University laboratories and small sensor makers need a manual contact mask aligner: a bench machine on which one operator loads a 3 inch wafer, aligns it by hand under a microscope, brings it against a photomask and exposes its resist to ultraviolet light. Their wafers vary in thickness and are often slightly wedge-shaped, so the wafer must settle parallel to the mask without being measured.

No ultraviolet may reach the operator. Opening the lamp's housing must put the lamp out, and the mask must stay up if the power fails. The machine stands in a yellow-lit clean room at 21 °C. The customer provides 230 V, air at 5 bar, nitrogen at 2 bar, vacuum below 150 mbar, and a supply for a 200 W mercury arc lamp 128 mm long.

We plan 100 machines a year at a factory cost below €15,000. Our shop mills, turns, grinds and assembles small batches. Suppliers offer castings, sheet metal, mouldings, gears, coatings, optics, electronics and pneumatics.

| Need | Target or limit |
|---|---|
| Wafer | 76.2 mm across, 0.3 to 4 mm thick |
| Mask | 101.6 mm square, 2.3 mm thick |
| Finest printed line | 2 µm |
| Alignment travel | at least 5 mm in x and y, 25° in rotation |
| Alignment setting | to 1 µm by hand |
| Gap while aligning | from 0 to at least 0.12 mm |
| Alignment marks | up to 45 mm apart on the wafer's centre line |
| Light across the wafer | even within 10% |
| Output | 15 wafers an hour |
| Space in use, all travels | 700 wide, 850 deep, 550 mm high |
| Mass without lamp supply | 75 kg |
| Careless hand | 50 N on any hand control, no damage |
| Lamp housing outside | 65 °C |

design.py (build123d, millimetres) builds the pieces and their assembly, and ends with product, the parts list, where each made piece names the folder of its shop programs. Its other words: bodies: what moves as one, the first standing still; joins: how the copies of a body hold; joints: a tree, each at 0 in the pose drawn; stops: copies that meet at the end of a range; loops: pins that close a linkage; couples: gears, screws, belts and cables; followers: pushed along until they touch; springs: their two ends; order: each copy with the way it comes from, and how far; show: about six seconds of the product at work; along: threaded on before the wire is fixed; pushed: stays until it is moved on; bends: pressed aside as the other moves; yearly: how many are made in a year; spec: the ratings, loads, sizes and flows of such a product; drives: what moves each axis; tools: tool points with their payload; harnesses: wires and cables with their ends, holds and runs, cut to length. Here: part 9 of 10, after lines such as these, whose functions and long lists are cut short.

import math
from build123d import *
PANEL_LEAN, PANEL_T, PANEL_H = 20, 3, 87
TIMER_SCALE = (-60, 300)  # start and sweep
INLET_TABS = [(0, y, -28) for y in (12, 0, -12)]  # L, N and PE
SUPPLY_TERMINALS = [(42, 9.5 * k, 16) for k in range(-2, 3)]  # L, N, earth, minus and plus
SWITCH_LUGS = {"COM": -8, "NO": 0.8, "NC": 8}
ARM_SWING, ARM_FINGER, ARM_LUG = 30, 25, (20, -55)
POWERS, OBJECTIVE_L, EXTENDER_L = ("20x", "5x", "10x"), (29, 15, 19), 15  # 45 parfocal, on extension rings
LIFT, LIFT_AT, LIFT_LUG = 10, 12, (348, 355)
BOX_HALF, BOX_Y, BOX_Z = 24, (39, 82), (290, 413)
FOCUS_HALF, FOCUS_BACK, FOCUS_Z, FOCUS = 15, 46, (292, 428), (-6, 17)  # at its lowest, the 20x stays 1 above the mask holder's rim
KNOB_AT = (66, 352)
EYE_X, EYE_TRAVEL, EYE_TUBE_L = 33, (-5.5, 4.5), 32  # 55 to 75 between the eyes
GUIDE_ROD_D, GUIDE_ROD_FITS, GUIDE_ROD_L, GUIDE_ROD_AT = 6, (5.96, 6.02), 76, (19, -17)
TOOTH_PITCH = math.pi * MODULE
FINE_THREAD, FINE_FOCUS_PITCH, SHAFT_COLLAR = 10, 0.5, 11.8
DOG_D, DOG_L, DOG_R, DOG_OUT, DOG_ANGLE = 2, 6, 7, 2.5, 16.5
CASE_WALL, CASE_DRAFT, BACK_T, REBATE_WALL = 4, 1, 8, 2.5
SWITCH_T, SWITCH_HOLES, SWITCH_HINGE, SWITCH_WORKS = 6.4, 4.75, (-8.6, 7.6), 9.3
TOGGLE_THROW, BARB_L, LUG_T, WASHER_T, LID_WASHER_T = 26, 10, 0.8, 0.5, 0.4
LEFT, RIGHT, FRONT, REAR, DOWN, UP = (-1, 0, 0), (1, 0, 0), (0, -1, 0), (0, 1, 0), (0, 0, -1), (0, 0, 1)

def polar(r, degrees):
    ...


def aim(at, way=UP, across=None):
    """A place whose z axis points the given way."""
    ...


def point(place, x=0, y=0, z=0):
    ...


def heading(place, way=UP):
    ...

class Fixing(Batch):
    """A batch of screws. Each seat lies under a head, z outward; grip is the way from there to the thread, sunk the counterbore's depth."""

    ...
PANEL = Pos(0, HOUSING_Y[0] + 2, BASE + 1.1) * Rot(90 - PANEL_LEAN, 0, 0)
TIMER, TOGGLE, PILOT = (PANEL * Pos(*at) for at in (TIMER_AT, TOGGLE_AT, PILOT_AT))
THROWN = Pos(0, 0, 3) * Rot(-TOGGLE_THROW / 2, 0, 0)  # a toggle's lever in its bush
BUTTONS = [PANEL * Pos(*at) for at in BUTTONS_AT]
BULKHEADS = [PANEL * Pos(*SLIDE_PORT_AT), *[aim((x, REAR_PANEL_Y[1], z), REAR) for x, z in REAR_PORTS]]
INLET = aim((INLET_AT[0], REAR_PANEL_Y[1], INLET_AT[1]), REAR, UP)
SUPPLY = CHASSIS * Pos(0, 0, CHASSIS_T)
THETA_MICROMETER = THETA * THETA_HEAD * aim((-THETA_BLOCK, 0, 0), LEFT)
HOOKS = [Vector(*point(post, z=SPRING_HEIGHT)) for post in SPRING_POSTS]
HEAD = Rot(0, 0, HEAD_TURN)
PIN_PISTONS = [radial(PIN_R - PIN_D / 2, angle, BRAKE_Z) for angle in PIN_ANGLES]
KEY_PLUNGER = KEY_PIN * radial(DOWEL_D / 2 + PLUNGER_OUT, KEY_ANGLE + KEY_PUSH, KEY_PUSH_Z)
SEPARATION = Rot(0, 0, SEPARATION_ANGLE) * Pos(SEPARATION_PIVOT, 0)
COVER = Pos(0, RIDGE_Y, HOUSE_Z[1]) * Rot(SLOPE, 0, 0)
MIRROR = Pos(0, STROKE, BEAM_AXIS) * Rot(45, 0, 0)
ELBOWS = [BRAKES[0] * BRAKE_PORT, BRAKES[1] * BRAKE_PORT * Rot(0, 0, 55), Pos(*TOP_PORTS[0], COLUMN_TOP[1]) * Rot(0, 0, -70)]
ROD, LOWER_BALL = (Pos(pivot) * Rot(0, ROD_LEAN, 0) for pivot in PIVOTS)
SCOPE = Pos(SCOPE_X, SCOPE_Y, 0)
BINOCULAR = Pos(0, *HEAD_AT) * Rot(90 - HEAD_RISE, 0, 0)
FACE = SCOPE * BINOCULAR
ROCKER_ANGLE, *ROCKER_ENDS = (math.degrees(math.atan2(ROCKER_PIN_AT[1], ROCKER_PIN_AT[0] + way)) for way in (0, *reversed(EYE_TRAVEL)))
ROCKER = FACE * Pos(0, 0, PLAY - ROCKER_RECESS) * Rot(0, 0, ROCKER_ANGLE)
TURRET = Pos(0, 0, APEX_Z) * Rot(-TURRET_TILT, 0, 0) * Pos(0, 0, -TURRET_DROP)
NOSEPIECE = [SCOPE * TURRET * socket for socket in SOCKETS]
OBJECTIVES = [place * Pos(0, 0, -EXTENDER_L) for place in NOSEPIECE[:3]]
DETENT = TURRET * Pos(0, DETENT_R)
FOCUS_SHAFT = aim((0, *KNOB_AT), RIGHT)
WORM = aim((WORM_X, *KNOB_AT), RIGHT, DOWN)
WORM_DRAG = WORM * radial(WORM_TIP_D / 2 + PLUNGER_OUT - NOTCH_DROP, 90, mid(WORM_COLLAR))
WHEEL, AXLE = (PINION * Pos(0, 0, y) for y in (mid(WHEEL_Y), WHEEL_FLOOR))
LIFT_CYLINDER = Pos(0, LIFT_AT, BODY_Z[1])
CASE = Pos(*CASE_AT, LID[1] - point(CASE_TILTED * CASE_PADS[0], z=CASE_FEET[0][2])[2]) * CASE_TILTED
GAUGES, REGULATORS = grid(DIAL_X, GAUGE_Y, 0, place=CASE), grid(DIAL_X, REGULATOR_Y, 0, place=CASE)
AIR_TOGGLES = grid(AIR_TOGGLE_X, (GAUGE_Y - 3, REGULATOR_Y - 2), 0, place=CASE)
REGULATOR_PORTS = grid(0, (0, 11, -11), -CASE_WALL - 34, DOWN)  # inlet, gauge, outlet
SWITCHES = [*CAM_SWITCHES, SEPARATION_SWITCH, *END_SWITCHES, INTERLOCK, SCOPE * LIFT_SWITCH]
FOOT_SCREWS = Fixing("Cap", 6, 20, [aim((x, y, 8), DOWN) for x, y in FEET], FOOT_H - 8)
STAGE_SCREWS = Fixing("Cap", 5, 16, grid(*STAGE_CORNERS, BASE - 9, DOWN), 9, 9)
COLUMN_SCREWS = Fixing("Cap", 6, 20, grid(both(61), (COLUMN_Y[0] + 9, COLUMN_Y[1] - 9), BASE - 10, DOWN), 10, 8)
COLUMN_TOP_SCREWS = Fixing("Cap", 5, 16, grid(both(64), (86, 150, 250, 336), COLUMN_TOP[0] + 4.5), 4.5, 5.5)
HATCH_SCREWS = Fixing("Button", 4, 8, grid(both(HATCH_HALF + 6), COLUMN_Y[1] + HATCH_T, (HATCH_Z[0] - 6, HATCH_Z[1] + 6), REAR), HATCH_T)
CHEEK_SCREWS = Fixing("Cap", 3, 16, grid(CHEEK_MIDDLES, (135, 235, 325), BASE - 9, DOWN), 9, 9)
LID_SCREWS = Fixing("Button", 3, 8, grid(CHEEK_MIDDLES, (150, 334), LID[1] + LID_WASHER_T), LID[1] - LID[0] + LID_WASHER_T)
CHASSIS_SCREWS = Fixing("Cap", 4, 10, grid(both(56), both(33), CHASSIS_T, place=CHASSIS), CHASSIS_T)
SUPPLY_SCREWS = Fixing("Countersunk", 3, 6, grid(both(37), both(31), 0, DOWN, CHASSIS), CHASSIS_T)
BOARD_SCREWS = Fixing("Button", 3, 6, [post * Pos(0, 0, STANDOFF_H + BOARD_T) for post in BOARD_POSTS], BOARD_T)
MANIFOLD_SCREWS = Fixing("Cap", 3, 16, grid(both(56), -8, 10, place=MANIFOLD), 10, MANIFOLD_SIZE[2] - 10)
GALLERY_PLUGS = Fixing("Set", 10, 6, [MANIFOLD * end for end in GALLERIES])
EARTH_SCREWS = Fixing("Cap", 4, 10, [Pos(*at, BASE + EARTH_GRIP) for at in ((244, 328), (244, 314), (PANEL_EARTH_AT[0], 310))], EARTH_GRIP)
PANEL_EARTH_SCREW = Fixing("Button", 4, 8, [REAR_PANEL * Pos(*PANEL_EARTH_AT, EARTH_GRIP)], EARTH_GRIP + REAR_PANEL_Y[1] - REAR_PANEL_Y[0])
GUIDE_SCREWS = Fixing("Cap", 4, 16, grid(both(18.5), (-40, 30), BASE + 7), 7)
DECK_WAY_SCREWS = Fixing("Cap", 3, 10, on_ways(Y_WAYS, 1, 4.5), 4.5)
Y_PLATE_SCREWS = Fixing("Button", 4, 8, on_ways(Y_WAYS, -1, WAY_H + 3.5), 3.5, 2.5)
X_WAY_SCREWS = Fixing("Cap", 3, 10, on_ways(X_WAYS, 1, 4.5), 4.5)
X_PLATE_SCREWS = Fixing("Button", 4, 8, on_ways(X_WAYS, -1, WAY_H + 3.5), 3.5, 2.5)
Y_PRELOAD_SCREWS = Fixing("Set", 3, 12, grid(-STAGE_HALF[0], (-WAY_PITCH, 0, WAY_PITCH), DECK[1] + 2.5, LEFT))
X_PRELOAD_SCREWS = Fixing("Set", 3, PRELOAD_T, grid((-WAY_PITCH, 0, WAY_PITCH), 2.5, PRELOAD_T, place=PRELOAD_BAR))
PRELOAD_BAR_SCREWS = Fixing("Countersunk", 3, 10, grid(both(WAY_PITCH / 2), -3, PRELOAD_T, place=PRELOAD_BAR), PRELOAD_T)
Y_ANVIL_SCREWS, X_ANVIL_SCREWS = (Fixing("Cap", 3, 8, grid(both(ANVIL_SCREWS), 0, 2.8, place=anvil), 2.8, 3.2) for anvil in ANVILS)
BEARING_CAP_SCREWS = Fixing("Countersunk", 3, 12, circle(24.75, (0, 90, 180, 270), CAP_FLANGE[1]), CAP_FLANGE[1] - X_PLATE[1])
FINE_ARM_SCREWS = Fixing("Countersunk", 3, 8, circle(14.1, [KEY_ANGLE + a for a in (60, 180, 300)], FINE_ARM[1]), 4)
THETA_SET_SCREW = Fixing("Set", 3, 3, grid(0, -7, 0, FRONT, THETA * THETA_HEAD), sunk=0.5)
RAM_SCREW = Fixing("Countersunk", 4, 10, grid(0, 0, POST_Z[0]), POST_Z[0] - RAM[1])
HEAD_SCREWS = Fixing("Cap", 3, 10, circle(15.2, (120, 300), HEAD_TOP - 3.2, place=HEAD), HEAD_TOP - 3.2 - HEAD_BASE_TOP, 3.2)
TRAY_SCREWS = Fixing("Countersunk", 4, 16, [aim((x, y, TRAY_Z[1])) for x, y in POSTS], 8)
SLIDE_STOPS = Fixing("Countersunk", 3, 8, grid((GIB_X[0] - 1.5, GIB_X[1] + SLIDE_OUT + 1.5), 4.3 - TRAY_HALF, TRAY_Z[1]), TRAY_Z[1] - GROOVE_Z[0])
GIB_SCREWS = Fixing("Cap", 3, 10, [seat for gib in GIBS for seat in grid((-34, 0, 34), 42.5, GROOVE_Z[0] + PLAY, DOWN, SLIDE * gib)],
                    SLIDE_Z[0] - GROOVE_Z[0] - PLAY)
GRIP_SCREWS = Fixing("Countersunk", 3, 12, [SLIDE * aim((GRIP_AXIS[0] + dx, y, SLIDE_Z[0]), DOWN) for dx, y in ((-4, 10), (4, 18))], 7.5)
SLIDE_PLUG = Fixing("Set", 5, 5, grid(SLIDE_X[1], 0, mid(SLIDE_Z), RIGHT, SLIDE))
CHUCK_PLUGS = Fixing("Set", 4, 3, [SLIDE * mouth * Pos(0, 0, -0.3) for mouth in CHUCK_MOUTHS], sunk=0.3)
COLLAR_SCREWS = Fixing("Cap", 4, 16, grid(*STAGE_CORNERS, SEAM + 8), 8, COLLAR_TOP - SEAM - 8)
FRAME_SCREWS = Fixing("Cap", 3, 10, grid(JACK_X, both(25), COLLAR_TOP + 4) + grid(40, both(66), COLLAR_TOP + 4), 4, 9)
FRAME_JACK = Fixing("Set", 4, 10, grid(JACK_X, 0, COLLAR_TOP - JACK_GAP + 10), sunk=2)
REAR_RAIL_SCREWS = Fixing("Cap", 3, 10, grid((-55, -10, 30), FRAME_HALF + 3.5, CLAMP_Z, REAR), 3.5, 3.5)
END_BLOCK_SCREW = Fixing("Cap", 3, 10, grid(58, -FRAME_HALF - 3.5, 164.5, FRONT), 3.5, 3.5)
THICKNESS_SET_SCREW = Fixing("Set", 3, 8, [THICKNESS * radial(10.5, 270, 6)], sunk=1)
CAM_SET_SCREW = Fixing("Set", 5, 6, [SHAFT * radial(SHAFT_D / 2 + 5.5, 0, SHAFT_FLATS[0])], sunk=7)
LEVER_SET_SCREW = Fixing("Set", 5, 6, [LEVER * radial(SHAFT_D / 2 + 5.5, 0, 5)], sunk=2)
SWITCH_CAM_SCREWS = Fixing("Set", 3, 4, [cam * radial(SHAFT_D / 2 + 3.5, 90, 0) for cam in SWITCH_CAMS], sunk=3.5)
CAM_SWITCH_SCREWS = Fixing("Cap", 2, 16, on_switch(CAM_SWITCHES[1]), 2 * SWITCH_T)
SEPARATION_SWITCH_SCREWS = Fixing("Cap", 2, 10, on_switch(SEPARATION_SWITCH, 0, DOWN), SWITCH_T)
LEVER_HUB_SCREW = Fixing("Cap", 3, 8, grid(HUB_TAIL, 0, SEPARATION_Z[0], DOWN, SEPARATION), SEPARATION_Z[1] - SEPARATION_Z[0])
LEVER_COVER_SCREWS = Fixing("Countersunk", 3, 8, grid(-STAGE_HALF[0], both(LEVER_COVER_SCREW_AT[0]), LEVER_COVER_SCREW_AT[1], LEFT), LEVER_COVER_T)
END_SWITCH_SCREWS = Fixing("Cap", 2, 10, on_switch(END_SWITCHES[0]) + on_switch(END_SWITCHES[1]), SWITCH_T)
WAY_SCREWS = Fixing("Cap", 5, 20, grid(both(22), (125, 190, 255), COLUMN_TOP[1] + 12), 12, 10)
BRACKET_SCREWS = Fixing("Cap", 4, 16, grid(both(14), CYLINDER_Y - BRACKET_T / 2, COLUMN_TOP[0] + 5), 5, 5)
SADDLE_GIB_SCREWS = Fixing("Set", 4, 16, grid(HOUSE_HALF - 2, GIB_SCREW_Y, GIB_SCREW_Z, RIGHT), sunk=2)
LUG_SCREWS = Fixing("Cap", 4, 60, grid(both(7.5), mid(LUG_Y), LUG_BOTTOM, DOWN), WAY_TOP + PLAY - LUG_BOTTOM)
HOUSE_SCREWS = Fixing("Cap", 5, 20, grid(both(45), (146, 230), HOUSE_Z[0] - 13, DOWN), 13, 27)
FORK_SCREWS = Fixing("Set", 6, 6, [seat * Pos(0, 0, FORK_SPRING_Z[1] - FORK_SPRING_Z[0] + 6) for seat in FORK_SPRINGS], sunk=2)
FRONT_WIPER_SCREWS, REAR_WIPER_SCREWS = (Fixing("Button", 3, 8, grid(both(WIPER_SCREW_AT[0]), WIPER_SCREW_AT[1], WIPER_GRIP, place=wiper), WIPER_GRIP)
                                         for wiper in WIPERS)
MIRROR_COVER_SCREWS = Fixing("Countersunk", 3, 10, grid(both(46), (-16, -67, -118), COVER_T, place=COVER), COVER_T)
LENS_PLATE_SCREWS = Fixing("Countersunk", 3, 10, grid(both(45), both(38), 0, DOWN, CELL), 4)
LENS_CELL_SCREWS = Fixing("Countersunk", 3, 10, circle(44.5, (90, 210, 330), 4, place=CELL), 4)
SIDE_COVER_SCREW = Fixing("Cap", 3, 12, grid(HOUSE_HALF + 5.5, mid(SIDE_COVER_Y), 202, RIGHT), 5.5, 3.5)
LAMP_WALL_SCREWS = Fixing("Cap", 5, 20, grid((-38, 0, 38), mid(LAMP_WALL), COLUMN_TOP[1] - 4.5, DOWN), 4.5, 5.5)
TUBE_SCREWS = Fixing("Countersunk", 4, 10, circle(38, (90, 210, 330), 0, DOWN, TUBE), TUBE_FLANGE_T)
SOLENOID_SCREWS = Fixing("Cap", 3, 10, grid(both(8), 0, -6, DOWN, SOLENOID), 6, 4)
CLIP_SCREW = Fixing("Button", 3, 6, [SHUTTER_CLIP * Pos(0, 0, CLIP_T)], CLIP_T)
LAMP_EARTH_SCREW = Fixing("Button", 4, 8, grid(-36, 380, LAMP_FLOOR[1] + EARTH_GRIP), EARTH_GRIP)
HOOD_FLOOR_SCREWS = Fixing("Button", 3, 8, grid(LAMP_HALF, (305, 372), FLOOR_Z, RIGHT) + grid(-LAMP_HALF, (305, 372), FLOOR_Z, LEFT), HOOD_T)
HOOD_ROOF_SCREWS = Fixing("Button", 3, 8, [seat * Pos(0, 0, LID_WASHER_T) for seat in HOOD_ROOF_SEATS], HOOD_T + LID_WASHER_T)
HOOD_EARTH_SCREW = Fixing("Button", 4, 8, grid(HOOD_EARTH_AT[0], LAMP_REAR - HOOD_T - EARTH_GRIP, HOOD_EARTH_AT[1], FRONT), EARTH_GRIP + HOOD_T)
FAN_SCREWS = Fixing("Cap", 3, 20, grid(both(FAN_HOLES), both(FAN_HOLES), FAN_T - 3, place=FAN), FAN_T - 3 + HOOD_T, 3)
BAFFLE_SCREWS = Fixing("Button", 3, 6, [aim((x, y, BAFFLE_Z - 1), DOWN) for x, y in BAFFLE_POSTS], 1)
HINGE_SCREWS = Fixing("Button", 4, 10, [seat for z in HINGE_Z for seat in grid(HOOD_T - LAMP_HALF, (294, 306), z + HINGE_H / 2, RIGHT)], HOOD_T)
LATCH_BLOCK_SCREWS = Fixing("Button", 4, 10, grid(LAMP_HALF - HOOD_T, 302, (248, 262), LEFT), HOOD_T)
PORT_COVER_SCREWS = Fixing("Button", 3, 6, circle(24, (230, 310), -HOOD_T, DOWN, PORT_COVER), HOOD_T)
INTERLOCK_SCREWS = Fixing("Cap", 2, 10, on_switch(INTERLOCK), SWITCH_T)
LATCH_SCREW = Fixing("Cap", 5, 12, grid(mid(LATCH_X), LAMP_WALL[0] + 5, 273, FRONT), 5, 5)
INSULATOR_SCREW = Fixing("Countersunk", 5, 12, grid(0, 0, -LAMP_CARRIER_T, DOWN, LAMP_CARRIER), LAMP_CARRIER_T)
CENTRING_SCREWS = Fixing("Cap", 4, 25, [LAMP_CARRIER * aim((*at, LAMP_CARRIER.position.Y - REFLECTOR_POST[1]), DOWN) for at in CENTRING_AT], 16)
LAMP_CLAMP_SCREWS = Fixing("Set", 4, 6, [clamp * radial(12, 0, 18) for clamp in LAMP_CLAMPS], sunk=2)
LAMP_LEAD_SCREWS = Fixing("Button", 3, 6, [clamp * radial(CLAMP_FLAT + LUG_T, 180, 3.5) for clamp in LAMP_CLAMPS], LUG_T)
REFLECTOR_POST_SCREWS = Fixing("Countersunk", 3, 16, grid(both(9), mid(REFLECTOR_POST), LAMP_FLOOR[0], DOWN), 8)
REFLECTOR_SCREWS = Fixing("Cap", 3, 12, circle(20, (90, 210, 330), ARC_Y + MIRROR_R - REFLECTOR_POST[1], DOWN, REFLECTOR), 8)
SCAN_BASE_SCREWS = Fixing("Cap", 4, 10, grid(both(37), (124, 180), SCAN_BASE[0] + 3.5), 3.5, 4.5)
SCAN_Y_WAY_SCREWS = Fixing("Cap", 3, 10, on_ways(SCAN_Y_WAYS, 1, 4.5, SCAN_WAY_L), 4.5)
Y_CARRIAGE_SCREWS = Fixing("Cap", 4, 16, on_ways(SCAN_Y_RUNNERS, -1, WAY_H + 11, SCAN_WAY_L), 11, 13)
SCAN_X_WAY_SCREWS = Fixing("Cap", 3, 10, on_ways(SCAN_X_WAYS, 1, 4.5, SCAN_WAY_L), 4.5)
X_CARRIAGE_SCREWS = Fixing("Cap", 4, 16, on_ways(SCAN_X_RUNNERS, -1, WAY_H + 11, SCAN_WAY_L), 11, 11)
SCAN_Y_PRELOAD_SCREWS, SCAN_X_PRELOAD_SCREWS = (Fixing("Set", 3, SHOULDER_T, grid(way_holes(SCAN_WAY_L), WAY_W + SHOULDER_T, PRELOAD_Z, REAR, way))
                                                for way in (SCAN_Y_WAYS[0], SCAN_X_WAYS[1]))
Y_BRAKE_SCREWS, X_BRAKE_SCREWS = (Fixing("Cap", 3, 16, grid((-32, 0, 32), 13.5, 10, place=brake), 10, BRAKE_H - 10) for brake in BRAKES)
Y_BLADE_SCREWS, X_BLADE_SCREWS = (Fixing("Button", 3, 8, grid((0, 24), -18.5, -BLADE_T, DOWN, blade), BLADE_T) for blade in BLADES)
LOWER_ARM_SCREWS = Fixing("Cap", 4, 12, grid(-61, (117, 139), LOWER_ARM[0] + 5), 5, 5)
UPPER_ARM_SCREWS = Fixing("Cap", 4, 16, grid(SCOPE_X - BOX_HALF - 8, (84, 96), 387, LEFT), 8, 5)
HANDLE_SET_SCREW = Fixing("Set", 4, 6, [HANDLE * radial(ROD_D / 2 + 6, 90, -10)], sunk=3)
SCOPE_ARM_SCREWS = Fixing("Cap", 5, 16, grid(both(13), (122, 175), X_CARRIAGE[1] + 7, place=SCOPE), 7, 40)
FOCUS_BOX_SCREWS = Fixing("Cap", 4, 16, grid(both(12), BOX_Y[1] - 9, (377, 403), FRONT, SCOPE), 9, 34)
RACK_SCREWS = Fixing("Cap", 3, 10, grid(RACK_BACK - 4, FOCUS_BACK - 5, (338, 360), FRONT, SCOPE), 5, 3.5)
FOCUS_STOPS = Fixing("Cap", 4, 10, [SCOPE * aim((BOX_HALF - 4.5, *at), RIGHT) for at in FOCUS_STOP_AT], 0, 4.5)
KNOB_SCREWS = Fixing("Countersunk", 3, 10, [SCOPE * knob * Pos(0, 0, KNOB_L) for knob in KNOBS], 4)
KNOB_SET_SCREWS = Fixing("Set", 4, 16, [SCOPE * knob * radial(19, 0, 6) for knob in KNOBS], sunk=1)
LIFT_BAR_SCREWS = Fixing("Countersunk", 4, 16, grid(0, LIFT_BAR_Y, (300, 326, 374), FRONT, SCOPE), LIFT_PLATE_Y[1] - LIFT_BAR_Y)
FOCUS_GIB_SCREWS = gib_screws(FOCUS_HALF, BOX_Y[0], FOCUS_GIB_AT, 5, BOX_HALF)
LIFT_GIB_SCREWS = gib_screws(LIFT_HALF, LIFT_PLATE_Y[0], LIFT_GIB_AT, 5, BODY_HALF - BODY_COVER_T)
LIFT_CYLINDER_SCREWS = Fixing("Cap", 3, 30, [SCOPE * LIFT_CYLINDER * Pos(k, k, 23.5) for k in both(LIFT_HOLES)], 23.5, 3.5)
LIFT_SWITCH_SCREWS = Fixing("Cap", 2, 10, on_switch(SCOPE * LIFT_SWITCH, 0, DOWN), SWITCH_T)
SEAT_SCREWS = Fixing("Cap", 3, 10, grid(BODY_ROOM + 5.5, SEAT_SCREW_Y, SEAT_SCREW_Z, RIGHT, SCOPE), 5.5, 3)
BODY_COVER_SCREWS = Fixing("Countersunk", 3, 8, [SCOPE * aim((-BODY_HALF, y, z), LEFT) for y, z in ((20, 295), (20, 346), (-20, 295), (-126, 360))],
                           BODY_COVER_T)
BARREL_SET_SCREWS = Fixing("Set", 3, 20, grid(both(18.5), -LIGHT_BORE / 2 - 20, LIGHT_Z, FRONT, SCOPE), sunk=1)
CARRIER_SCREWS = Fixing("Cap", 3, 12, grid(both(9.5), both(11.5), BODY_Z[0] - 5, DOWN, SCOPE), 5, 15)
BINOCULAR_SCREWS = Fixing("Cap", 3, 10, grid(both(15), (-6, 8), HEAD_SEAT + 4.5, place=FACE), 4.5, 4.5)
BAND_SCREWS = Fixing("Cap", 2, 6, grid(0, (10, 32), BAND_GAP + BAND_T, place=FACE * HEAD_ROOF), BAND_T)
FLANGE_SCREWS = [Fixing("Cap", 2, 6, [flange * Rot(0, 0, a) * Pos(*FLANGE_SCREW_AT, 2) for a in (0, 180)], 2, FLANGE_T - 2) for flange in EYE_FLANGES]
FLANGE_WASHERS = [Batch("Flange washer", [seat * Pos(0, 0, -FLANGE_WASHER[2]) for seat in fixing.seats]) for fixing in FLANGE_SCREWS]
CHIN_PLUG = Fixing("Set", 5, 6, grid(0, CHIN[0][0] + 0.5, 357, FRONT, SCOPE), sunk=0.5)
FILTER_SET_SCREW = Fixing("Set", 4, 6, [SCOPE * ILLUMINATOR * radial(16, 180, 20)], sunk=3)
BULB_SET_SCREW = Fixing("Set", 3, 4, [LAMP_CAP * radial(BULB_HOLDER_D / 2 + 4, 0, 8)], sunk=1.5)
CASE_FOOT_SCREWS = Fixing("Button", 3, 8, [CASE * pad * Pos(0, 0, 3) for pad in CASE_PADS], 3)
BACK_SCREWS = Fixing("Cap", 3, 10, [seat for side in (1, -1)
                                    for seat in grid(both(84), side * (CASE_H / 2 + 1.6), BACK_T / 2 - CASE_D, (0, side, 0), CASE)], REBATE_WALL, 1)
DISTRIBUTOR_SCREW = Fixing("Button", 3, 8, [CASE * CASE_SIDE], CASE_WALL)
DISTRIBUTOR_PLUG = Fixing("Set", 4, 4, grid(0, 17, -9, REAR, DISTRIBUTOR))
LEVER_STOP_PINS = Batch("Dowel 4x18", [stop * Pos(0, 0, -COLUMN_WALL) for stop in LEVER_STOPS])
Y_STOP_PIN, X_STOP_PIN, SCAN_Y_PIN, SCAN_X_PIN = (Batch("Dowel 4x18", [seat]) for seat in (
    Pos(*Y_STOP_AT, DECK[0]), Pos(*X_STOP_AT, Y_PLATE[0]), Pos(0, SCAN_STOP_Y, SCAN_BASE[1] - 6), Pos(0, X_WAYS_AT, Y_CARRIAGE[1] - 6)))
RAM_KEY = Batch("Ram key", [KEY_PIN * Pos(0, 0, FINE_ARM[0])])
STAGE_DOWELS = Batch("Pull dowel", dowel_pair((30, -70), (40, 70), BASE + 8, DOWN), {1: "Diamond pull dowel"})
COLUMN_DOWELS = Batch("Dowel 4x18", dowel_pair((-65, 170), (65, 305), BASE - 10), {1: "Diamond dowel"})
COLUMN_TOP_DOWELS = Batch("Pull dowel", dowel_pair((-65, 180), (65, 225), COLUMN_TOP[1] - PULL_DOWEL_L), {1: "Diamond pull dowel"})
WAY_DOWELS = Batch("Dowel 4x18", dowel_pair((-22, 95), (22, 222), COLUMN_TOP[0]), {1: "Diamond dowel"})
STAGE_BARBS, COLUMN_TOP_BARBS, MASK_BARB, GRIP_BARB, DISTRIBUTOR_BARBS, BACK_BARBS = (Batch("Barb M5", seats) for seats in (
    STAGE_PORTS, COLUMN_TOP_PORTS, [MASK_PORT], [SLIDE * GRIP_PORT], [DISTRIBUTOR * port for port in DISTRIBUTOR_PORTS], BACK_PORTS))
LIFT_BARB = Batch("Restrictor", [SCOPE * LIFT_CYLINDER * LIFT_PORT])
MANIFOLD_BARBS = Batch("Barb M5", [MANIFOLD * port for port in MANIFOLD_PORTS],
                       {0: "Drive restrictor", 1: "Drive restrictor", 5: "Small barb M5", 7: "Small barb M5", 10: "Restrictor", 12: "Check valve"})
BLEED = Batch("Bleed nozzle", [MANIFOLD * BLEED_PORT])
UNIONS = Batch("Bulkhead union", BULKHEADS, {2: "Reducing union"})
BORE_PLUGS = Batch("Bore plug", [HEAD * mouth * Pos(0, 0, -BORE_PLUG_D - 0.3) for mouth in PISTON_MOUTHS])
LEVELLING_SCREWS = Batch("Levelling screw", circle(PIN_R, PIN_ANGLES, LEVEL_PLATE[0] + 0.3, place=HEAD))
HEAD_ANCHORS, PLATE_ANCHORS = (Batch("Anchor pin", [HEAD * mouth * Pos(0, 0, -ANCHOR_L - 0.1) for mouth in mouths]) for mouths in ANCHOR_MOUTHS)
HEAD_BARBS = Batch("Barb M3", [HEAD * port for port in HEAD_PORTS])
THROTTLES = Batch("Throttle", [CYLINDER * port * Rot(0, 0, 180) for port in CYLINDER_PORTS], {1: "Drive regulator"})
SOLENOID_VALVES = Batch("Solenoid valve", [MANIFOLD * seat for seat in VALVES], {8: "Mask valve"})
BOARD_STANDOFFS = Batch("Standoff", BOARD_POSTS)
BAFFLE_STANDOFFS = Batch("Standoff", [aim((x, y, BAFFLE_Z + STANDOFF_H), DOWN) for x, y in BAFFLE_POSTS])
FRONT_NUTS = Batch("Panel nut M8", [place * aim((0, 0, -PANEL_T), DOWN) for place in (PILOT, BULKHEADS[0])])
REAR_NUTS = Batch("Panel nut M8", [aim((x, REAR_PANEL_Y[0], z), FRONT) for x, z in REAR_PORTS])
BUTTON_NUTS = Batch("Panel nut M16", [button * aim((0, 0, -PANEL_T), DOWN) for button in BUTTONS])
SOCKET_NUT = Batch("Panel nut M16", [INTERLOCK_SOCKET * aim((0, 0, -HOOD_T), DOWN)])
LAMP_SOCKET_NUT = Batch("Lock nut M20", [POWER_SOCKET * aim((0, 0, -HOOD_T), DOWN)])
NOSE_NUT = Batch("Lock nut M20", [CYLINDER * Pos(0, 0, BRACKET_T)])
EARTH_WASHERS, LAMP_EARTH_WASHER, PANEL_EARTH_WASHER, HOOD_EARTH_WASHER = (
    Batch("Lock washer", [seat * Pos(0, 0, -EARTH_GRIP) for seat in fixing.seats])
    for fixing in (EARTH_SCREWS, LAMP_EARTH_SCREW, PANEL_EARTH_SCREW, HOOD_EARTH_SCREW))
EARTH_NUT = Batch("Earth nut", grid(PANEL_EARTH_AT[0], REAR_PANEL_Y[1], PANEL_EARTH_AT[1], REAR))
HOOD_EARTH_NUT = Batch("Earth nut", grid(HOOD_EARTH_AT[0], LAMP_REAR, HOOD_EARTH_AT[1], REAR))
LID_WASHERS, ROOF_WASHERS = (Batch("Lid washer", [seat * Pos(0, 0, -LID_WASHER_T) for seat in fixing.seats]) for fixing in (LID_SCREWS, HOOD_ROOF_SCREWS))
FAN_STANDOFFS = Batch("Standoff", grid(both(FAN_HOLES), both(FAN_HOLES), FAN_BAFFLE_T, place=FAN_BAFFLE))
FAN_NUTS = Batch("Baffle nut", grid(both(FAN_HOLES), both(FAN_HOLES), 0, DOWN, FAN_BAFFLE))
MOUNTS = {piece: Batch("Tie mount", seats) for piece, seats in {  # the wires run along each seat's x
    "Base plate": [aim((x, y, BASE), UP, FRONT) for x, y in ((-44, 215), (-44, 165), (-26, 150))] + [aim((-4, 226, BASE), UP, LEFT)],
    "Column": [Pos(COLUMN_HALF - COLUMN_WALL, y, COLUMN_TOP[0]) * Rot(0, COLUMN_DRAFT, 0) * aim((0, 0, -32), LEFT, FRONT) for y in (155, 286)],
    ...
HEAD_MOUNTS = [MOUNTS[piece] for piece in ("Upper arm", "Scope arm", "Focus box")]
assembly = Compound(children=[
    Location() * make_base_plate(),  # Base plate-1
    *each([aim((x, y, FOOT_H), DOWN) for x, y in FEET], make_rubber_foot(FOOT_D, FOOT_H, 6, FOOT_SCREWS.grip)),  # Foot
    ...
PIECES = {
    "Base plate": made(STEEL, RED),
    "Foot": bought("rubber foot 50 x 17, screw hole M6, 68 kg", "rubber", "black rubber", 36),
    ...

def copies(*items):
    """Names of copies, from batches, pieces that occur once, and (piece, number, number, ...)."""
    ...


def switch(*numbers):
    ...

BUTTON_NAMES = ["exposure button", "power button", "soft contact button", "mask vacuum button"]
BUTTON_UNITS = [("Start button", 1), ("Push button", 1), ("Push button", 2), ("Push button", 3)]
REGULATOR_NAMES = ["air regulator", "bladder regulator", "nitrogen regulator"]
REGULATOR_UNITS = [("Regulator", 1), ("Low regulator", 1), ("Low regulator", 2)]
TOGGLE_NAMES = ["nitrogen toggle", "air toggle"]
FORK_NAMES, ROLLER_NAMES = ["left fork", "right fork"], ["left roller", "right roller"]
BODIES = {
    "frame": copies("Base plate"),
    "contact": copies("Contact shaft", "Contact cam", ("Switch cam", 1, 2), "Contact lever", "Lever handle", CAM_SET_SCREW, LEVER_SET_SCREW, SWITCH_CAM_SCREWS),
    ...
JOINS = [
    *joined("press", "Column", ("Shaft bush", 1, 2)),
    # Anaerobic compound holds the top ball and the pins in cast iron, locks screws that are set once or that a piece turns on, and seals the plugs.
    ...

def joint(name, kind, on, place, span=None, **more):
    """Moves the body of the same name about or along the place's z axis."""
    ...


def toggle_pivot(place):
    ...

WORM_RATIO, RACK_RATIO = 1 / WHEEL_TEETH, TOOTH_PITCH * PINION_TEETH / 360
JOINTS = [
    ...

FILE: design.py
    joint("focus knob", "hinge", "scan x", SCOPE * FOCUS_SHAFT, [z / RACK_RATIO / WORM_RATIO for z in FOCUS],
          holds_by=copies("Focus wave washer", "Focus knob")),
    joint("fine focus", "screw", "focus knob", SCOPE * WORM, (0, 360 - 2 * DOG_ANGLE), pitch=FINE_FOCUS_PITCH),
    joint("worm drag", "slide", "scan x", SCOPE * WORM_DRAG, (0, 0.6)),
    joint("focus pinion", "hinge", "scan x", SCOPE * WHEEL * Rot(180, 0, 0), [z / RACK_RATIO for z in FOCUS]),
    joint("focus", "slide", "scan x", SCOPE * Pos(0, BOX_Y[0], KNOB_AT[1]), FOCUS),
    joint("lift", "slide", "focus", SCOPE * LIFT_CYLINDER, (0, LIFT)),
    joint("right eye", "slide", "lift", FACE * aim((0, 0, GUIDE_ROD_AT[1]), RIGHT), EYE_TRAVEL, holds_by=copies("Eye wave washer", "Binocular head")),
    joint("left eye", "slide", "lift", FACE * aim((0, 0, GUIDE_ROD_AT[1]), LEFT), EYE_TRAVEL),
    joint("eye rocker", "hinge", "lift", ROCKER, [angle - ROCKER_ANGLE for angle in ROCKER_ENDS]),
    joint("turret", "hinge", "lift", SCOPE * TURRET, holds_by=copies("Ball plunger ball", "Turret")),
    joint("detent", "slide", "lift", SCOPE * DETENT, (0, 0.6)),
    joint("timer", "hinge", "frame", TIMER, (0, TIMER_SCALE[1])),
    joint("range switch", "hinge", "frame", toggle_pivot(TOGGLE), (0, TOGGLE_THROW)),
    *[joint(name, "slide", "frame", place, (-2, 0)) for name, place in zip(BUTTON_NAMES, BUTTONS)],
    *[joint(name, "hinge", "frame", place, (-1800, 0)) for name, place in zip(REGULATOR_NAMES, REGULATORS)],
    *[joint(name, "hinge", "frame", toggle_pivot(place), (0, TOGGLE_THROW)) for name, place in zip(TOGGLE_NAMES, AIR_TOGGLES)],
]


def stops(name, moving, first, last=None):
    """The stops at both ends of a joint's range."""
    span = next(j["range"] for j in JOINTS if j["name"] == name)
    return [{"joint": name, "at": at, "between": [moving, stop]} for at, stop in zip(span, (first, last or first))]


STOPS = [
    *stops("contact", *copies("Contact lever", LEVER_STOP_PINS)),
    *stops("wedge", *copies("Wedge", "Thickness spindle", "Column")),
    {"joint": "separation", "at": ARM_SWING, "between": copies("Separation arm", "Separation stop")},
    *stops("separation lever", *copies("Separation lever", "Lever cover")),
    *stops("theta coarse", *copies("Theta lever", "Theta stop pin")),
    *stops("transport", *copies(("Slide gib", 2), SLIDE_STOPS)),
    *stops("mirror house", *copies("Drive lug", "Dovetail way")),
    *stops("lamp house", *copies("Lamp wall", "Latch block", "Hinge block")),
    *stops("scan y", *copies("Y carriage", SCAN_Y_PIN)),
    *stops("scan x", *copies("X carriage", SCAN_X_PIN)),
    *stops("focus", *copies("Focus rack", FOCUS_STOPS)),
    *stops("right eye", *copies("Retaining screw", "Binocular head")),
]

FOLLOWERS = [{"joint": name, "between": copies(*pair), "toward": 1 if name in ("stage x", "separation") else -1} for name, *pair in (
    ("stage y", "Anvil", "Micrometer spindle"),
    ("stage x", ("Anvil", 2), ("Micrometer spindle", 2)),
    ("theta", "Fine arm", "Theta micrometer thimble"),
    ("fulcrum", "Fulcrum", "Wedge"),
    ("beam", "Beam", "Contact cam"),
    ("separation", "Separation arm", "Lever hub"),
    ("ram", "Ram", "Tip ball"),
    ("chuck", "Chuck", "Levelling plate"),
    ("detent", "Ball plunger ball", "Turret"),
    ("key preload", ("Ball plunger ball", 3), RAM_KEY),
    ("slide detent", ("Ball plunger ball", 4), "Transport slide"),
    ("worm drag", ("Ball plunger ball", 2), "Focus worm"),
    *[(name, ("Roller outer ring", n), "Dovetail way") for n, name in enumerate(FORK_NAMES, 1)],
)]

LEAF_PRESSERS = copies(("Switch cam", 1, 2), "Separation arm", "Drive lug", "Drive lug", "Lamp wall", "Scope body", "Body cover")
SPRING_ENDS = [[body, list(hook)] for body, hook in zip(("frame", "stage y", "stage y", "stage x", "theta coarse", "theta"), HOOKS)]


# Order of assembly


def put(way, travel, *items, **more):
    return [{"put": copies(*items), "from": list(way), "travel": travel, **more}]


def first(*items):
    return [{"put": copies(*items)}]


def led(path, *items):
    """Several straight moves, from the piece's place outward."""
    return [{"put": copies(*items), "path": [list(move) for move in path]}]

def fit(*sets):
    """Screws, nuts and fittings go in along their own axes."""
    steps = []
    for batch in sets:
        ways = {}
        for copy, seat in zip(batch.copies, batch.seats):
            ways.setdefault(tuple(heading(seat)), []).append(copy)
        travel = batch.length + batch.sunk + 1 if isinstance(batch, Fixing) else 20
        steps += [{"put": names, "from": list(way), "travel": travel} for way, names in ways.items()]
    return steps


def group(name, path, *steps, **more):
    """Built aside, then brought in by the moves of the path, each (way, travel)."""
    moves = [[travel * v for v in way] for way, travel in path]
    return [{"group": name, "steps": sum(steps, [])}, {"put": [f"@{name}"], "path": moves, **more}]


def ways(rail, *numbers):
    return [step for n in numbers for step in put(UP, 60, (f"Fixed {rail}", n), (f"Moving {rail}", n))]


def toggle_steps(place, wall, body, lever, nut):
    """The thrown lever is led through the panel at its slant, and the nut over it."""
    def path(way, straight, slant):
        return [[straight * v for v in heading(place, way)], [slant * v for v in heading(place * THROWN, way)]]

    return led([*path(DOWN, wall + 6.2, 14), [100 * v for v in heading(place, DOWN)]], body, lever) + led(path(UP, 6.2, 25), nut)


def roller_steps(n):
    return group(f"roller {n}", [(UP, 35)], first(("Roller fork", n)), put(DOWN, 20, ("Roller inner ring", n), ("Roller outer ring", n)),
                 put(RIGHT, 15, ("Roller axle", n)))


def brake_steps(n):
    return group(f"brake {n}", [(UP, 40)], first(("Brake block", n)),
                 group(f"piston {n}", [(DOWN, 20)], first(("Brake piston", n)), put(UP, 10, ("Piston seal", n))),
                 put(heading(ELBOWS[n - 1]), 20, ("Elbow", n)))


BASE_STEPS = [
    first("Base plate"), put(DOWN, 20, ("Foot", 1, 2, 3, 4)), fit(FOOT_SCREWS),
    put(UP, 40, "Wedge guide"), fit(GUIDE_SCREWS), put(UP, 40, "Wedge"), put(FRONT, 30, "Thickness spindle"),
    group("beam", [(UP, 40)], first("Beam"), put(LEFT, 30, "Fulcrum"), put(UP, 20, "Separation screw"), put(UP, 10, "Tip ball"),
          put(UP, 15, "Separation stop", ("Spring post", 7)), put(UP, 15, *switch(3)), fit(SEPARATION_SWITCH_SCREWS),
          group("separation arm", [(UP, 25)], first("Separation arm"), put(DOWN, 10, ("Spring post", 8))), put(UP, 20, "Separation nut"),
          put(FRONT, 30, "Separation spring")),
    group("stage housing", [(FRONT, 21), (UP, 60)], first("Stage housing"), fit(Y_STOP_PIN, STAGE_BARBS), put(UP, 60, "Spring post"),
          put(DOWN, 45, "Lever hub"), put(LEFT, 50, "Separation lever"), fit(LEVER_HUB_SCREW), put(DOWN, 35, "Lever wave washer"),
          put(DOWN, 50, "Lever pivot screw")),
    put(DOWN, 30, STAGE_DOWELS), fit(STAGE_SCREWS), put(heading(SEPARATION, RIGHT), 50, "Lever cover"), fit(LEVER_COVER_SCREWS),
    put(FRONT, 20, "Thickness knob"), put(FRONT, 20, "Thickness lock"), fit(THICKNESS_SET_SCREW), put(LEFT, 20, "Stop link"), put(LEFT, 20, "Stop link screw"),
    group("column", [(UP, 120)], first("Column"), put(LEFT, 20, "Shaft bush"), put(RIGHT, 20, ("Shaft bush", 2)), fit(LEVER_STOP_PINS),
          put(LEFT, 30, "Illuminator socket", "Head socket"),
          put(UP, 90, "Switch cam"), put(UP, 90, ("Switch cam", 2)), put(UP, 90, "Contact cam"), put(LEFT, 150, "Contact shaft"),
          fit(CAM_SET_SCREW, SWITCH_CAM_SCREWS),
          put(LEFT, 20, "Contact lever"), put(LEFT, 20, "Lever handle"), fit(LEVER_SET_SCREW), put(UP, 60, *switch(1)), put(UP, 60, *switch(2)),
          fit(CAM_SWITCH_SCREWS)),
    put(DOWN, 30, COLUMN_DOWELS), fit(COLUMN_SCREWS),
]

STAGE_STEPS = [
    ways("rail", 1, 2), fit(DECK_WAY_SCREWS), put(UP, 60, "Return spring"),
    group("Y plate", [(UP, 60)], first("Y plate"), put(DOWN, 20, "Anvil", ("Spring post", 2)), put(UP, 20, ("Spring post", 3)), fit(Y_ANVIL_SCREWS, X_STOP_PIN),
          put(REAR, 10, "Preload bar"), fit(PRELOAD_BAR_SCREWS, X_PRELOAD_SCREWS)),
    fit(Y_PLATE_SCREWS, Y_PRELOAD_SCREWS), ways("rail", 3, 4), fit(X_WAY_SCREWS), put(UP, 60, ("Return spring", 2)),
    group("X plate", [(UP, 70)], first("X plate"), put(DOWN, 20, ("Anvil", 2), ("Spring post", 4)), fit(X_ANVIL_SCREWS), put(UP, 20, "Theta stop pin"),
          put(UP, 20, "Theta bearing outer ring", "Theta bearing inner ring"), put(UP, 40, "Ram sleeve"), put(DOWN, 30, "Sleeve nut"),
          put(DOWN, 30, "Ram spring"), put(DOWN, 45, "Ball cage"), put(DOWN, 60, "Ram")),
    fit(X_PLATE_SCREWS), put(UP, 30, "Theta lever"), put(UP, 30, "Theta wave washer"), put(UP, 30, "Bearing cap"), fit(BEARING_CAP_SCREWS),
    put(UP, 30, "Fine arm"), fit(FINE_ARM_SCREWS, RAM_KEY), put(UP, 20, ("Spring post", 5, 6)), put(UP, 20, "Theta spring"),
    put(heading(THETA_MICROMETER), 40, "Theta micrometer sleeve", "Theta micrometer thimble"), fit(THETA_SET_SCREW),
    *[put(way, 30, ("Micrometer sleeve", n), ("Micrometer thimble", n), ("Micrometer spindle", n)) for n, way in ((1, FRONT), (2, RIGHT))],
    group("head base", [(UP, 30)], first("Head base"), put(heading(KEY_PLUNGER), 35, ("Ball plunger body", 3), ("Ball plunger ball", 3))),
    fit(RAM_SCREW), put(UP, 20, "Bladder", "Centre post"), put(UP, 20, "O-ring 12x1", ("Levelling pin", 1, 2, 3)),
    group("levelling head", [(UP, 30)], first("Levelling head"),
          *[group(f"pin piston {n}", [(heading(HEAD * place, DOWN), 50)], first(("Pin piston", n)), put(heading(HEAD * place), 12, ("O-ring 5x1", n)))
            for n, place in enumerate(PIN_PISTONS, 1)],
          fit(BORE_PLUGS), put(UP, 20, "Vacuum seal", ("Hold-down spring", 1, 2, 3)), fit(HEAD_ANCHORS)),
    fit(HEAD_SCREWS, HEAD_BARBS), put(UP, 20, "Levelling plate"), fit(LEVELLING_SCREWS, PLATE_ANCHORS),
    put(UP, 50, ("Tray post", 1, 2, 3, 4)), put(UP, 40, "Stage collar"), fit(COLLAR_SCREWS), put(UP, 30, "Tray"), fit(TRAY_SCREWS, SLIDE_STOPS),
    put(UP, 15, ("Ball plunger body", 4), ("Ball plunger ball", 4)),
    group("transport slide", [(UP, 30)], first("Transport slide"), put(UP, 20, "O-ring 3.5x1"), put(UP, 20, "Finger grip"),
          fit(GRIP_SCREWS, SLIDE_PLUG, GRIP_BARB), put(FRONT, 20, "Grip valve", "Grip button")),
    *[led([(0, side * 5, 0), (170, 0, 0)], ("Slide gib", n)) for n, side in ((1, 1), (2, -1))], fit(GIB_SCREWS),
    put(UP, 40, "Top frame"), fit(FRAME_SCREWS, FRAME_JACK), put(REAR, 20, "Rear rail"), put(FRONT, 20, "End block", "Clamp rail"),
    fit(REAR_RAIL_SCREWS, END_BLOCK_SCREW),
    *[group(f"clamp knob {n}", [(FRONT, 30)], first(("Clamp screw", n)), put(FRONT, 30, ("Clamp grip", n))) for n in (1, 2)],
    group("mask holder", [(LEFT, 140)], first("Mask holder"), put(UP, 20, "Mask rim"), fit(MASK_BARB)),
]

EXPOSURE_STEPS = [
    group("column top", [(REAR, 1.5), (UP, 60)], first("Column top"), put(DOWN, 20, *switch(4)), put(DOWN, 20, *switch(5)),
          put(UP, 30, "Lamp wall"), fit(LAMP_WALL_SCREWS),
          group("drive cylinder", [(DOWN, 20)], first("Cylinder bracket"), put(REAR, 50, "Drive cylinder", "Drive rod"), put(FRONT, 40, NOSE_NUT),
                put(FRONT, 20, "Rod nut"), fit(THROTTLES)),
          fit(BRACKET_SCREWS, END_SWITCH_SCREWS, COLUMN_TOP_BARBS, WAY_DOWELS), put(UP, 30, "Dovetail way"), fit(WAY_SCREWS),
          put(FRONT, 40, "Light tube"), fit(TUBE_SCREWS), put(REAR, 30, "Condenser lens"), put(REAR, 30, "Condenser ring"),
          put(REAR, 30, "Shutter solenoid", "Solenoid shaft"), fit(SOLENOID_SCREWS), put(REAR, 20, "Shutter blade"), put(REAR, 20, "Shutter nut"),
          put(REAR, 20, "Cable clip"), fit(CLIP_SCREW),
          group("mirror house", [(FRONT, 190)], first("Mirror house"), put(DOWN, 10, FORK_SCREWS),
                group("lens cell", [(DOWN, 20)], first("Lens cell"), put(UP, 30, "Front lens"), put(UP, 30, "Lens spacer"), put(UP, 10, "Lens plate"),
                      fit(LENS_CELL_SCREWS)), fit(LENS_PLATE_SCREWS),
                group("mirror cover", [(heading(COVER), 60)], first("Mirror cover"), put(heading(MIRROR, DOWN), 20, "Turning mirror")),
                fit(MIRROR_COVER_SCREWS),
                group("saddle", [(DOWN, 40)], first("Saddle"), put(REAR, 10, ("Oiler", 1, 2)), roller_steps(1), roller_steps(2),
                      put(UP, 25, ("Roller spring", 1, 2, 3, 4)),
                      put(REAR, 10, ("Wiper", 2)), put(REAR, 10, ("Wiper plate", 2)), fit(REAR_WIPER_SCREWS)),
                fit(HOUSE_SCREWS)),
          led([(0, -14, 0), (0, 0, -60)], "Drive lug"), fit(LUG_SCREWS), put(FRONT, 20, ("Rod nut", 2)),
          put(FRONT, 250, "Saddle gib"), put(FRONT, 150, "Wiper"), put(FRONT, 150, "Wiper plate"), fit(SADDLE_GIB_SCREWS, FRONT_WIPER_SCREWS),
          led([(0, 0, -0.3), (0, -150, 0)], "Lens skirt")),
    fit(COLUMN_TOP_DOWELS, COLUMN_TOP_SCREWS), put(UP, 20, ("Elbow", 3)), put(RIGHT, 30, "Side cover"), fit(SIDE_COVER_SCREW),
    group("lamp house", [(REAR, 80)], first("Lamp hood"), put(LEFT, 20, ("Hinge block", 1, 2)), put(RIGHT, 20, "Latch block", "Port cover"),
          put(REAR, 20, "Lamp supply socket", "Interlock socket"), fit(LAMP_SOCKET_NUT),
          fit(HINGE_SCREWS, LATCH_BLOCK_SCREWS, PORT_COVER_SCREWS, SOCKET_NUT, HOOD_EARTH_WASHER, HOOD_EARTH_SCREW, HOOD_EARTH_NUT),
          group("fan baffle", [(FRONT, 110)], first("Fan baffle"), fit(FAN_STANDOFFS, FAN_NUTS)), put(REAR, 20, "Lamp fan"), fit(FAN_SCREWS),
          group("lamp roof", [(UP, 40)], first("Lamp roof"), fit(BAFFLE_STANDOFFS), put(DOWN, 20, "Lamp baffle"), fit(BAFFLE_SCREWS)),
          group("lamp floor", [(FRONT, 130)], first("Lamp floor"), put(UP, 20, "Reflector post", "Thermostat"), put(UP, 20, *switch(6)),
                fit(REFLECTOR_POST_SCREWS, INTERLOCK_SCREWS, LAMP_EARTH_WASHER, LAMP_EARTH_SCREW),
                put(FRONT, 20, "Reflector cell"), put(FRONT, 20, "Reflector"), fit(REFLECTOR_SCREWS), put(FRONT, 20, ("Centring spring", 1, 2, 3)),
                group("lamp carrier", [(FRONT, 20), (UP, 120)], first("Lamp carrier"), put(FRONT, 10, "Insulator"), fit(INSULATOR_SCREW),
                      put(FRONT, 10, "Lamp clamp")),
                fit(CENTRING_SCREWS), put(UP, 120, "Mercury lamp", ("Electrode", 1, 2)), put(UP, 30, ("Lamp clamp", 2)),
                fit(LAMP_CLAMP_SCREWS, LAMP_LEAD_SCREWS)),
          fit(ROOF_WASHERS, HOOD_ROOF_SCREWS, HOOD_FLOOR_SCREWS)),
    put(UP, 35, ("Hinge pin", 1, 2)), fit(LATCH_SCREW),
]

TO_EYES, UNDER_TURRET = heading(BINOCULAR), heading(TURRET, DOWN)
FOCUS_STEPS = [
    first("Scope arm"), put(FRONT, 60, "Focus box"), fit(FOCUS_BOX_SCREWS),
    group("focus pinion", [(FRONT, 40)], first("Focus pinion"), put(REAR, 15, "Worm wheel")), put(FRONT, 45, "Pinion axle"),
    put(UP, 130, "Focus slide"), led([(2.4, 0, 0), (0, 0, 120)], "Focus rack"), fit(RACK_SCREWS, FOCUS_STOPS),
    put(UP, 140, "Focus gib"), fit(FOCUS_GIB_SCREWS),
    group("focus shaft", [(RIGHT, 80)], first("Focus shaft"), put(LEFT, 8, ("Dog pin", 2)),
          group("focus worm", [(LEFT, 70)], first("Focus worm"), put(RIGHT, 8, "Dog pin")), lead=TOOTH_PITCH, at=point(SCOPE * WORM)),
    *[put(way, 40, (piece, n)) for piece in ("Focus hub", "Focus wave washer", "Focus knob") for n, way in ((1, RIGHT), (2, LEFT))],
    fit(KNOB_SCREWS, KNOB_SET_SCREWS), put(REAR, 15, ("Ball plunger body", 2), ("Ball plunger ball", 2)),
]

MICROSCOPE_STEPS = [
    put(FRONT, 20, "Lift plate"), put(REAR, 8, "Small grommet"), put(FRONT, 20, "Lift bar"), put(FRONT, 20, *switch(7)),
    fit(LIFT_BAR_SCREWS, LIFT_SWITCH_SCREWS),
    put(DOWN, 150, "Scope body"), put(DOWN, 120, "Lift gib"), fit(LIFT_GIB_SCREWS),
    put(UP, 50, "Lift cylinder", "Lift rod"), fit(LIFT_CYLINDER_SCREWS, LIFT_BARB),
    group("folding mirrors", [(LEFT, 50)], first("Mirror seat"), put(LEFT, 10, ("Folding mirror", 1, 2))),
    fit(SEAT_SCREWS, CHIN_PLUG), put(LEFT, 20, "Body cover"), fit(BODY_COVER_SCREWS), put(DOWN, 50, "Tube lens"),
    group("beam splitter", [(RIGHT, 40)], first("Splitter plug"), put(LEFT, 10, "Beam splitter")),
    group("illuminator", [(LEFT, 30)], first("Illuminator neck"), put(RIGHT, 60, "Filter collar"), fit(FILTER_SET_SCREW),
          put(LEFT, 10, "Collector lens"), put(LEFT, 20, "Illuminator tube"),
          put(LEFT, 20, "Illuminator cap"), put(LEFT, 65, "Microscope bulb", "Bulb holder"), fit(BULB_SET_SCREW)),
    fit(BARREL_SET_SCREWS), put(DOWN, 20, "Turret carrier"), fit(CARRIER_SCREWS), put(UNDER_TURRET, 20, "Ball plunger body", "Ball plunger ball"),
    put(UNDER_TURRET, 20, "Turret"), put(UNDER_TURRET, 40, "Turret screw"),
    group("binocular head", [(TO_EYES, 30)], first("Binocular head"), put(RIGHT, 50, ("Guide rod", 1, 2), "Dividing prism"),
          put(TO_EYES, 10, ("Rocker pin", 3))), fit(BINOCULAR_SCREWS),
    *[group(f"eye slide {n}", [(out, 40)], first(slide), put(inward, 40, ("Eye prism", n)), put(TO_EYES, 10, ("Rocker pin", n)))
      for n, slide, out, inward in ((1, "Left eye slide", LEFT, RIGHT), (2, "Right eye slide", RIGHT, LEFT))],
    put(TO_EYES, 10, "Eye rocker"), put(heading(FACE, FRONT), 10, "Eye wave washer"), put(heading(FACE, FRONT), 15, "Retaining screw"),
    put(heading(FACE, (0, 0.8, 0.6)), 20, "Head band"), put(TO_EYES, 20, ("Eye flange", 1, 2)), fit(BAND_SCREWS, *FLANGE_WASHERS, *FLANGE_SCREWS),
    put(TO_EYES, 20, ("Eye tube", 1, 2)),
    *[put(heading(place, DOWN), 20, ("Extension ring", n)) for n, place in enumerate(OBJECTIVES, 1)],
    *[put(heading(place, DOWN), 20, f"Objective {power}", f"Objective lens {power}") for place, power in zip(OBJECTIVES, POWERS)],
    put(heading(NOSEPIECE[3], DOWN), 20, "Dust cap"),
]

MANIPULATOR_STEPS = [
    put(UP, 90, "Scan base"), fit(SCAN_BASE_SCREWS, SCAN_Y_PIN), ways("scan rail", 1, 2), fit(SCAN_Y_WAY_SCREWS),
    group("Y carriage", [(UP, 80)], first("Y carriage"), put(DOWN, 20, "Brake blade"), fit(Y_BLADE_SCREWS, SCAN_X_PIN)),
    fit(Y_CARRIAGE_SCREWS, SCAN_Y_PRELOAD_SCREWS), brake_steps(1), fit(Y_BRAKE_SCREWS),
    group("lower arm", [(UP, 100)], first("Lower arm"), put(DOWN, 20, ("Pivot cup", 2)), put(DOWN, 30, "Sliding ball"), put(DOWN, 20, "Cup ring")),
    fit(LOWER_ARM_SCREWS), ways("scan rail", 3, 4), fit(SCAN_X_WAY_SCREWS),
    group("X carriage", [(UP, 60)], first("X carriage"), put(DOWN, 20, ("Brake blade", 2)), fit(X_BLADE_SCREWS)),
    fit(X_CARRIAGE_SCREWS, SCAN_X_PRELOAD_SCREWS), brake_steps(2), fit(X_BRAKE_SCREWS),
    group("microscope", [(UP, 250)], *FOCUS_STEPS, *MICROSCOPE_STEPS), fit(SCOPE_ARM_SCREWS),
    put(UP, 60, "Upper arm"), fit(UPPER_ARM_SCREWS), put(UP, 30, "Pivot cup"),
    group("scan rod", [(heading(ROD), 280)], first("Scan rod"), put(heading(ROD), 30, "Top ball")), put(UP, 20, "Cup lid"),
    put(heading(ROD, DOWN), 30, "Scan handle"), fit(HANDLE_SET_SCREW), *[put(FRONT, 25, ("Thumb switch", n), ("Thumb button", n)) for n in (1, 2)],
    *[put(TO_EYES, 40, ("Eyepiece", n), ("Eye lens", n)) for n in (1, 2)], fit(*HEAD_MOUNTS),
]

TO_USER, CASE_FRONT, CASE_REAR = heading(PANEL), heading(CASE), heading(CASE, DOWN)
CONTROL_STEPS = [
    put(RIGHT, 30, "Left cheek"), fit(EARTH_WASHERS, EARTH_SCREWS, BOARD_STANDOFFS), put(UP, 90, "Relay board"), fit(BOARD_SCREWS),
    group("power supply", [(UP, 100)], first("Supply chassis"), put(UP, 20, "Power supply"), fit(SUPPLY_SCREWS)), fit(CHASSIS_SCREWS),
    group("manifold", [(UP, 100)], first("Manifold"), fit(GALLERY_PLUGS, MANIFOLD_BARBS, BLEED)), fit(MANIFOLD_SCREWS, SOLENOID_VALVES),
    put(RIGHT, 30, "Hose rail"), put(RIGHT, 30, "Right cheek"), fit(CHEEK_SCREWS),
    fit(*[MOUNTS[piece] for piece in ("Base plate", "Column", "Left cheek", "Power supply", "Manifold")]),
    group("front panel", [(heading(PANEL, REAR), 110)], first("Front panel"), put(TO_USER, 70, "Timer", "Timer knob", "Timer knob cap"),
          *[put(TO_USER, 40, (piece, n), (f"{piece} cap", n)) for piece, n in BUTTON_UNITS], put(TO_USER, 30, "Contact lamp", "Bulkhead union"),
          toggle_steps(TOGGLE, PANEL_T, "Range switch", "Range switch lever", "Panel nut M6"), fit(FRONT_NUTS, BUTTON_NUTS)),
    group("rear panel", [(UP, 100)], first("Rear panel"), put(REAR, 40, "Mains inlet", ("Bulkhead union", 2, 3, 4), "Reducing union"),
          fit(REAR_NUTS, PANEL_EARTH_WASHER, PANEL_EARTH_SCREW, EARTH_NUT)),
]

LAST_STEPS = [
    put(UP, 30, "Control lid"), fit(LID_WASHERS, LID_SCREWS),
    group("pneumatic box", [(RIGHT, 40), (UP, 200)], first("Case"),
          *[put(CASE_FRONT, 60, *[(piece, n) for piece in ("Gauge", "Gauge dial", "Gauge needle", "Gauge window")]) for n in (1, 2, 3)],
          put(CASE_REAR, 120, ("Gauge ring nut", 1, 2, 3)),
          *[put(CASE_REAR, 140, (piece, n), (f"{piece} knob", n), (f"{piece} lock ring", n)) for piece, n in REGULATOR_UNITS],
          put(CASE_FRONT, 30, ("Regulator nut", 1, 2, 3)),
          *[toggle_steps(place, CASE_WALL, ("Toggle valve", n), ("Toggle valve lever", n), ("Panel nut M10", n)) for n, place in enumerate(AIR_TOGGLES, 1)],
          group("distributor", [(CASE_REAR, 120)], first("Distributor"), fit(DISTRIBUTOR_PLUG, DISTRIBUTOR_BARBS)), fit(DISTRIBUTOR_SCREW),
          group("case back", [(CASE_REAR, 30)], first("Case back"), fit(BACK_BARBS)), fit(BACK_SCREWS),
          put(heading(CASE, FRONT), 20, ("Case front foot", 1, 2), ("Case rear foot", 1, 2)), fit(CASE_FOOT_SCREWS)),
    put(REAR, 20, "Hatch cover"), fit(HATCH_SCREWS), put(LEFT, 20, "Illuminator plug", "Head plug"),
    group("chuck", [(UP, 40)], first("Chuck"), fit(CHUCK_PLUGS)),
]

ORDER = sum([*BASE_STEPS, *STAGE_STEPS, *CONTROL_STEPS, *EXPOSURE_STEPS, *MANIPULATOR_STEPS, *LAST_STEPS], [])


# Hoses and cables


def barb(batch, n=0, reach=BARB_L):
    return fitting(batch.copies[n], batch.seats[n], reach)


def fitting(copy, place, reach=BARB_L):
    return {"on": copy, "by": "fitting", "at": point(place, z=reach), "out": heading(place)}


def elbow(n):
    return fitting(f"Elbow-{n}", ELBOWS[n - 1] * aim((0, 0, 12), RIGHT), 18.5)


def union(n, inside=False):
    return fitting(UNIONS.copies[n - 1], BULKHEADS[n - 1] * Rot(180 * inside, 0, 0), 16 if inside else 10)


def throttle(n):
    return fitting(THROTTLES.copies[n], THROTTLES.seats[n] * aim((0, 0, 7), RIGHT), 12)


def regulator(n, port):
    return fitting(*copies(REGULATOR_UNITS[n]), REGULATORS[n] * REGULATOR_PORTS[port], 6)


def toggle_valve(n, side):
    return fitting(f"Toggle valve-{n + 1}", AIR_TOGGLES[n] * aim((0, side * 4.5, -CASE_WALL - 26), DOWN), 6)


def ring_lug(fixing, n, way):
    seat = fixing.seats[n]
    return {"on": fixing.copies[n], "by": f"ring M{fixing.d}", "at": point(seat, z=-LUG_T), "out": list(way), "row": heading(seat)}


def terminals(copy, place, spots, by="solder", way=DOWN):
    """The wires' ends on a bought unit, numbered from 1."""
    middle = [sum(values) / len(spots) for values in zip(*spots)]
    return {"on": copy, "by": by, "at": point(place, *middle), "out": heading(place, way), "pins": {str(n): point(place, *at) for n, at in enumerate(spots, 1)}}


def switch_lugs(n, contact="NO", by="solder", way=FRONT):
    return terminals(f"Microswitch-{n}", SWITCHES[n - 1], [(SWITCH_LUGS[lug], -9.3, SWITCH_T / 2) for lug in ("COM", contact)], by, way)


def socket_cups(copy, place, wall, count, r):
    return terminals(copy, place, [(*polar(r, 360 * n / count), -wall - 7) for n in range(1, count + 1)])


def supply_forks(*numbers):
    return {**terminals("Power supply-1", SUPPLY, [SUPPLY_TERMINALS[n] for n in numbers], "fork M3.5", RIGHT), "row": list(UP)}


def inlet_flags(*numbers):
    return terminals("Mains inlet-1", INLET, [INLET_TABS[n] for n in numbers], "flag 4.8", LEFT)


def on_board(ref, **more):
    return {"board": "Relay board-1", "ref": ref, **more}
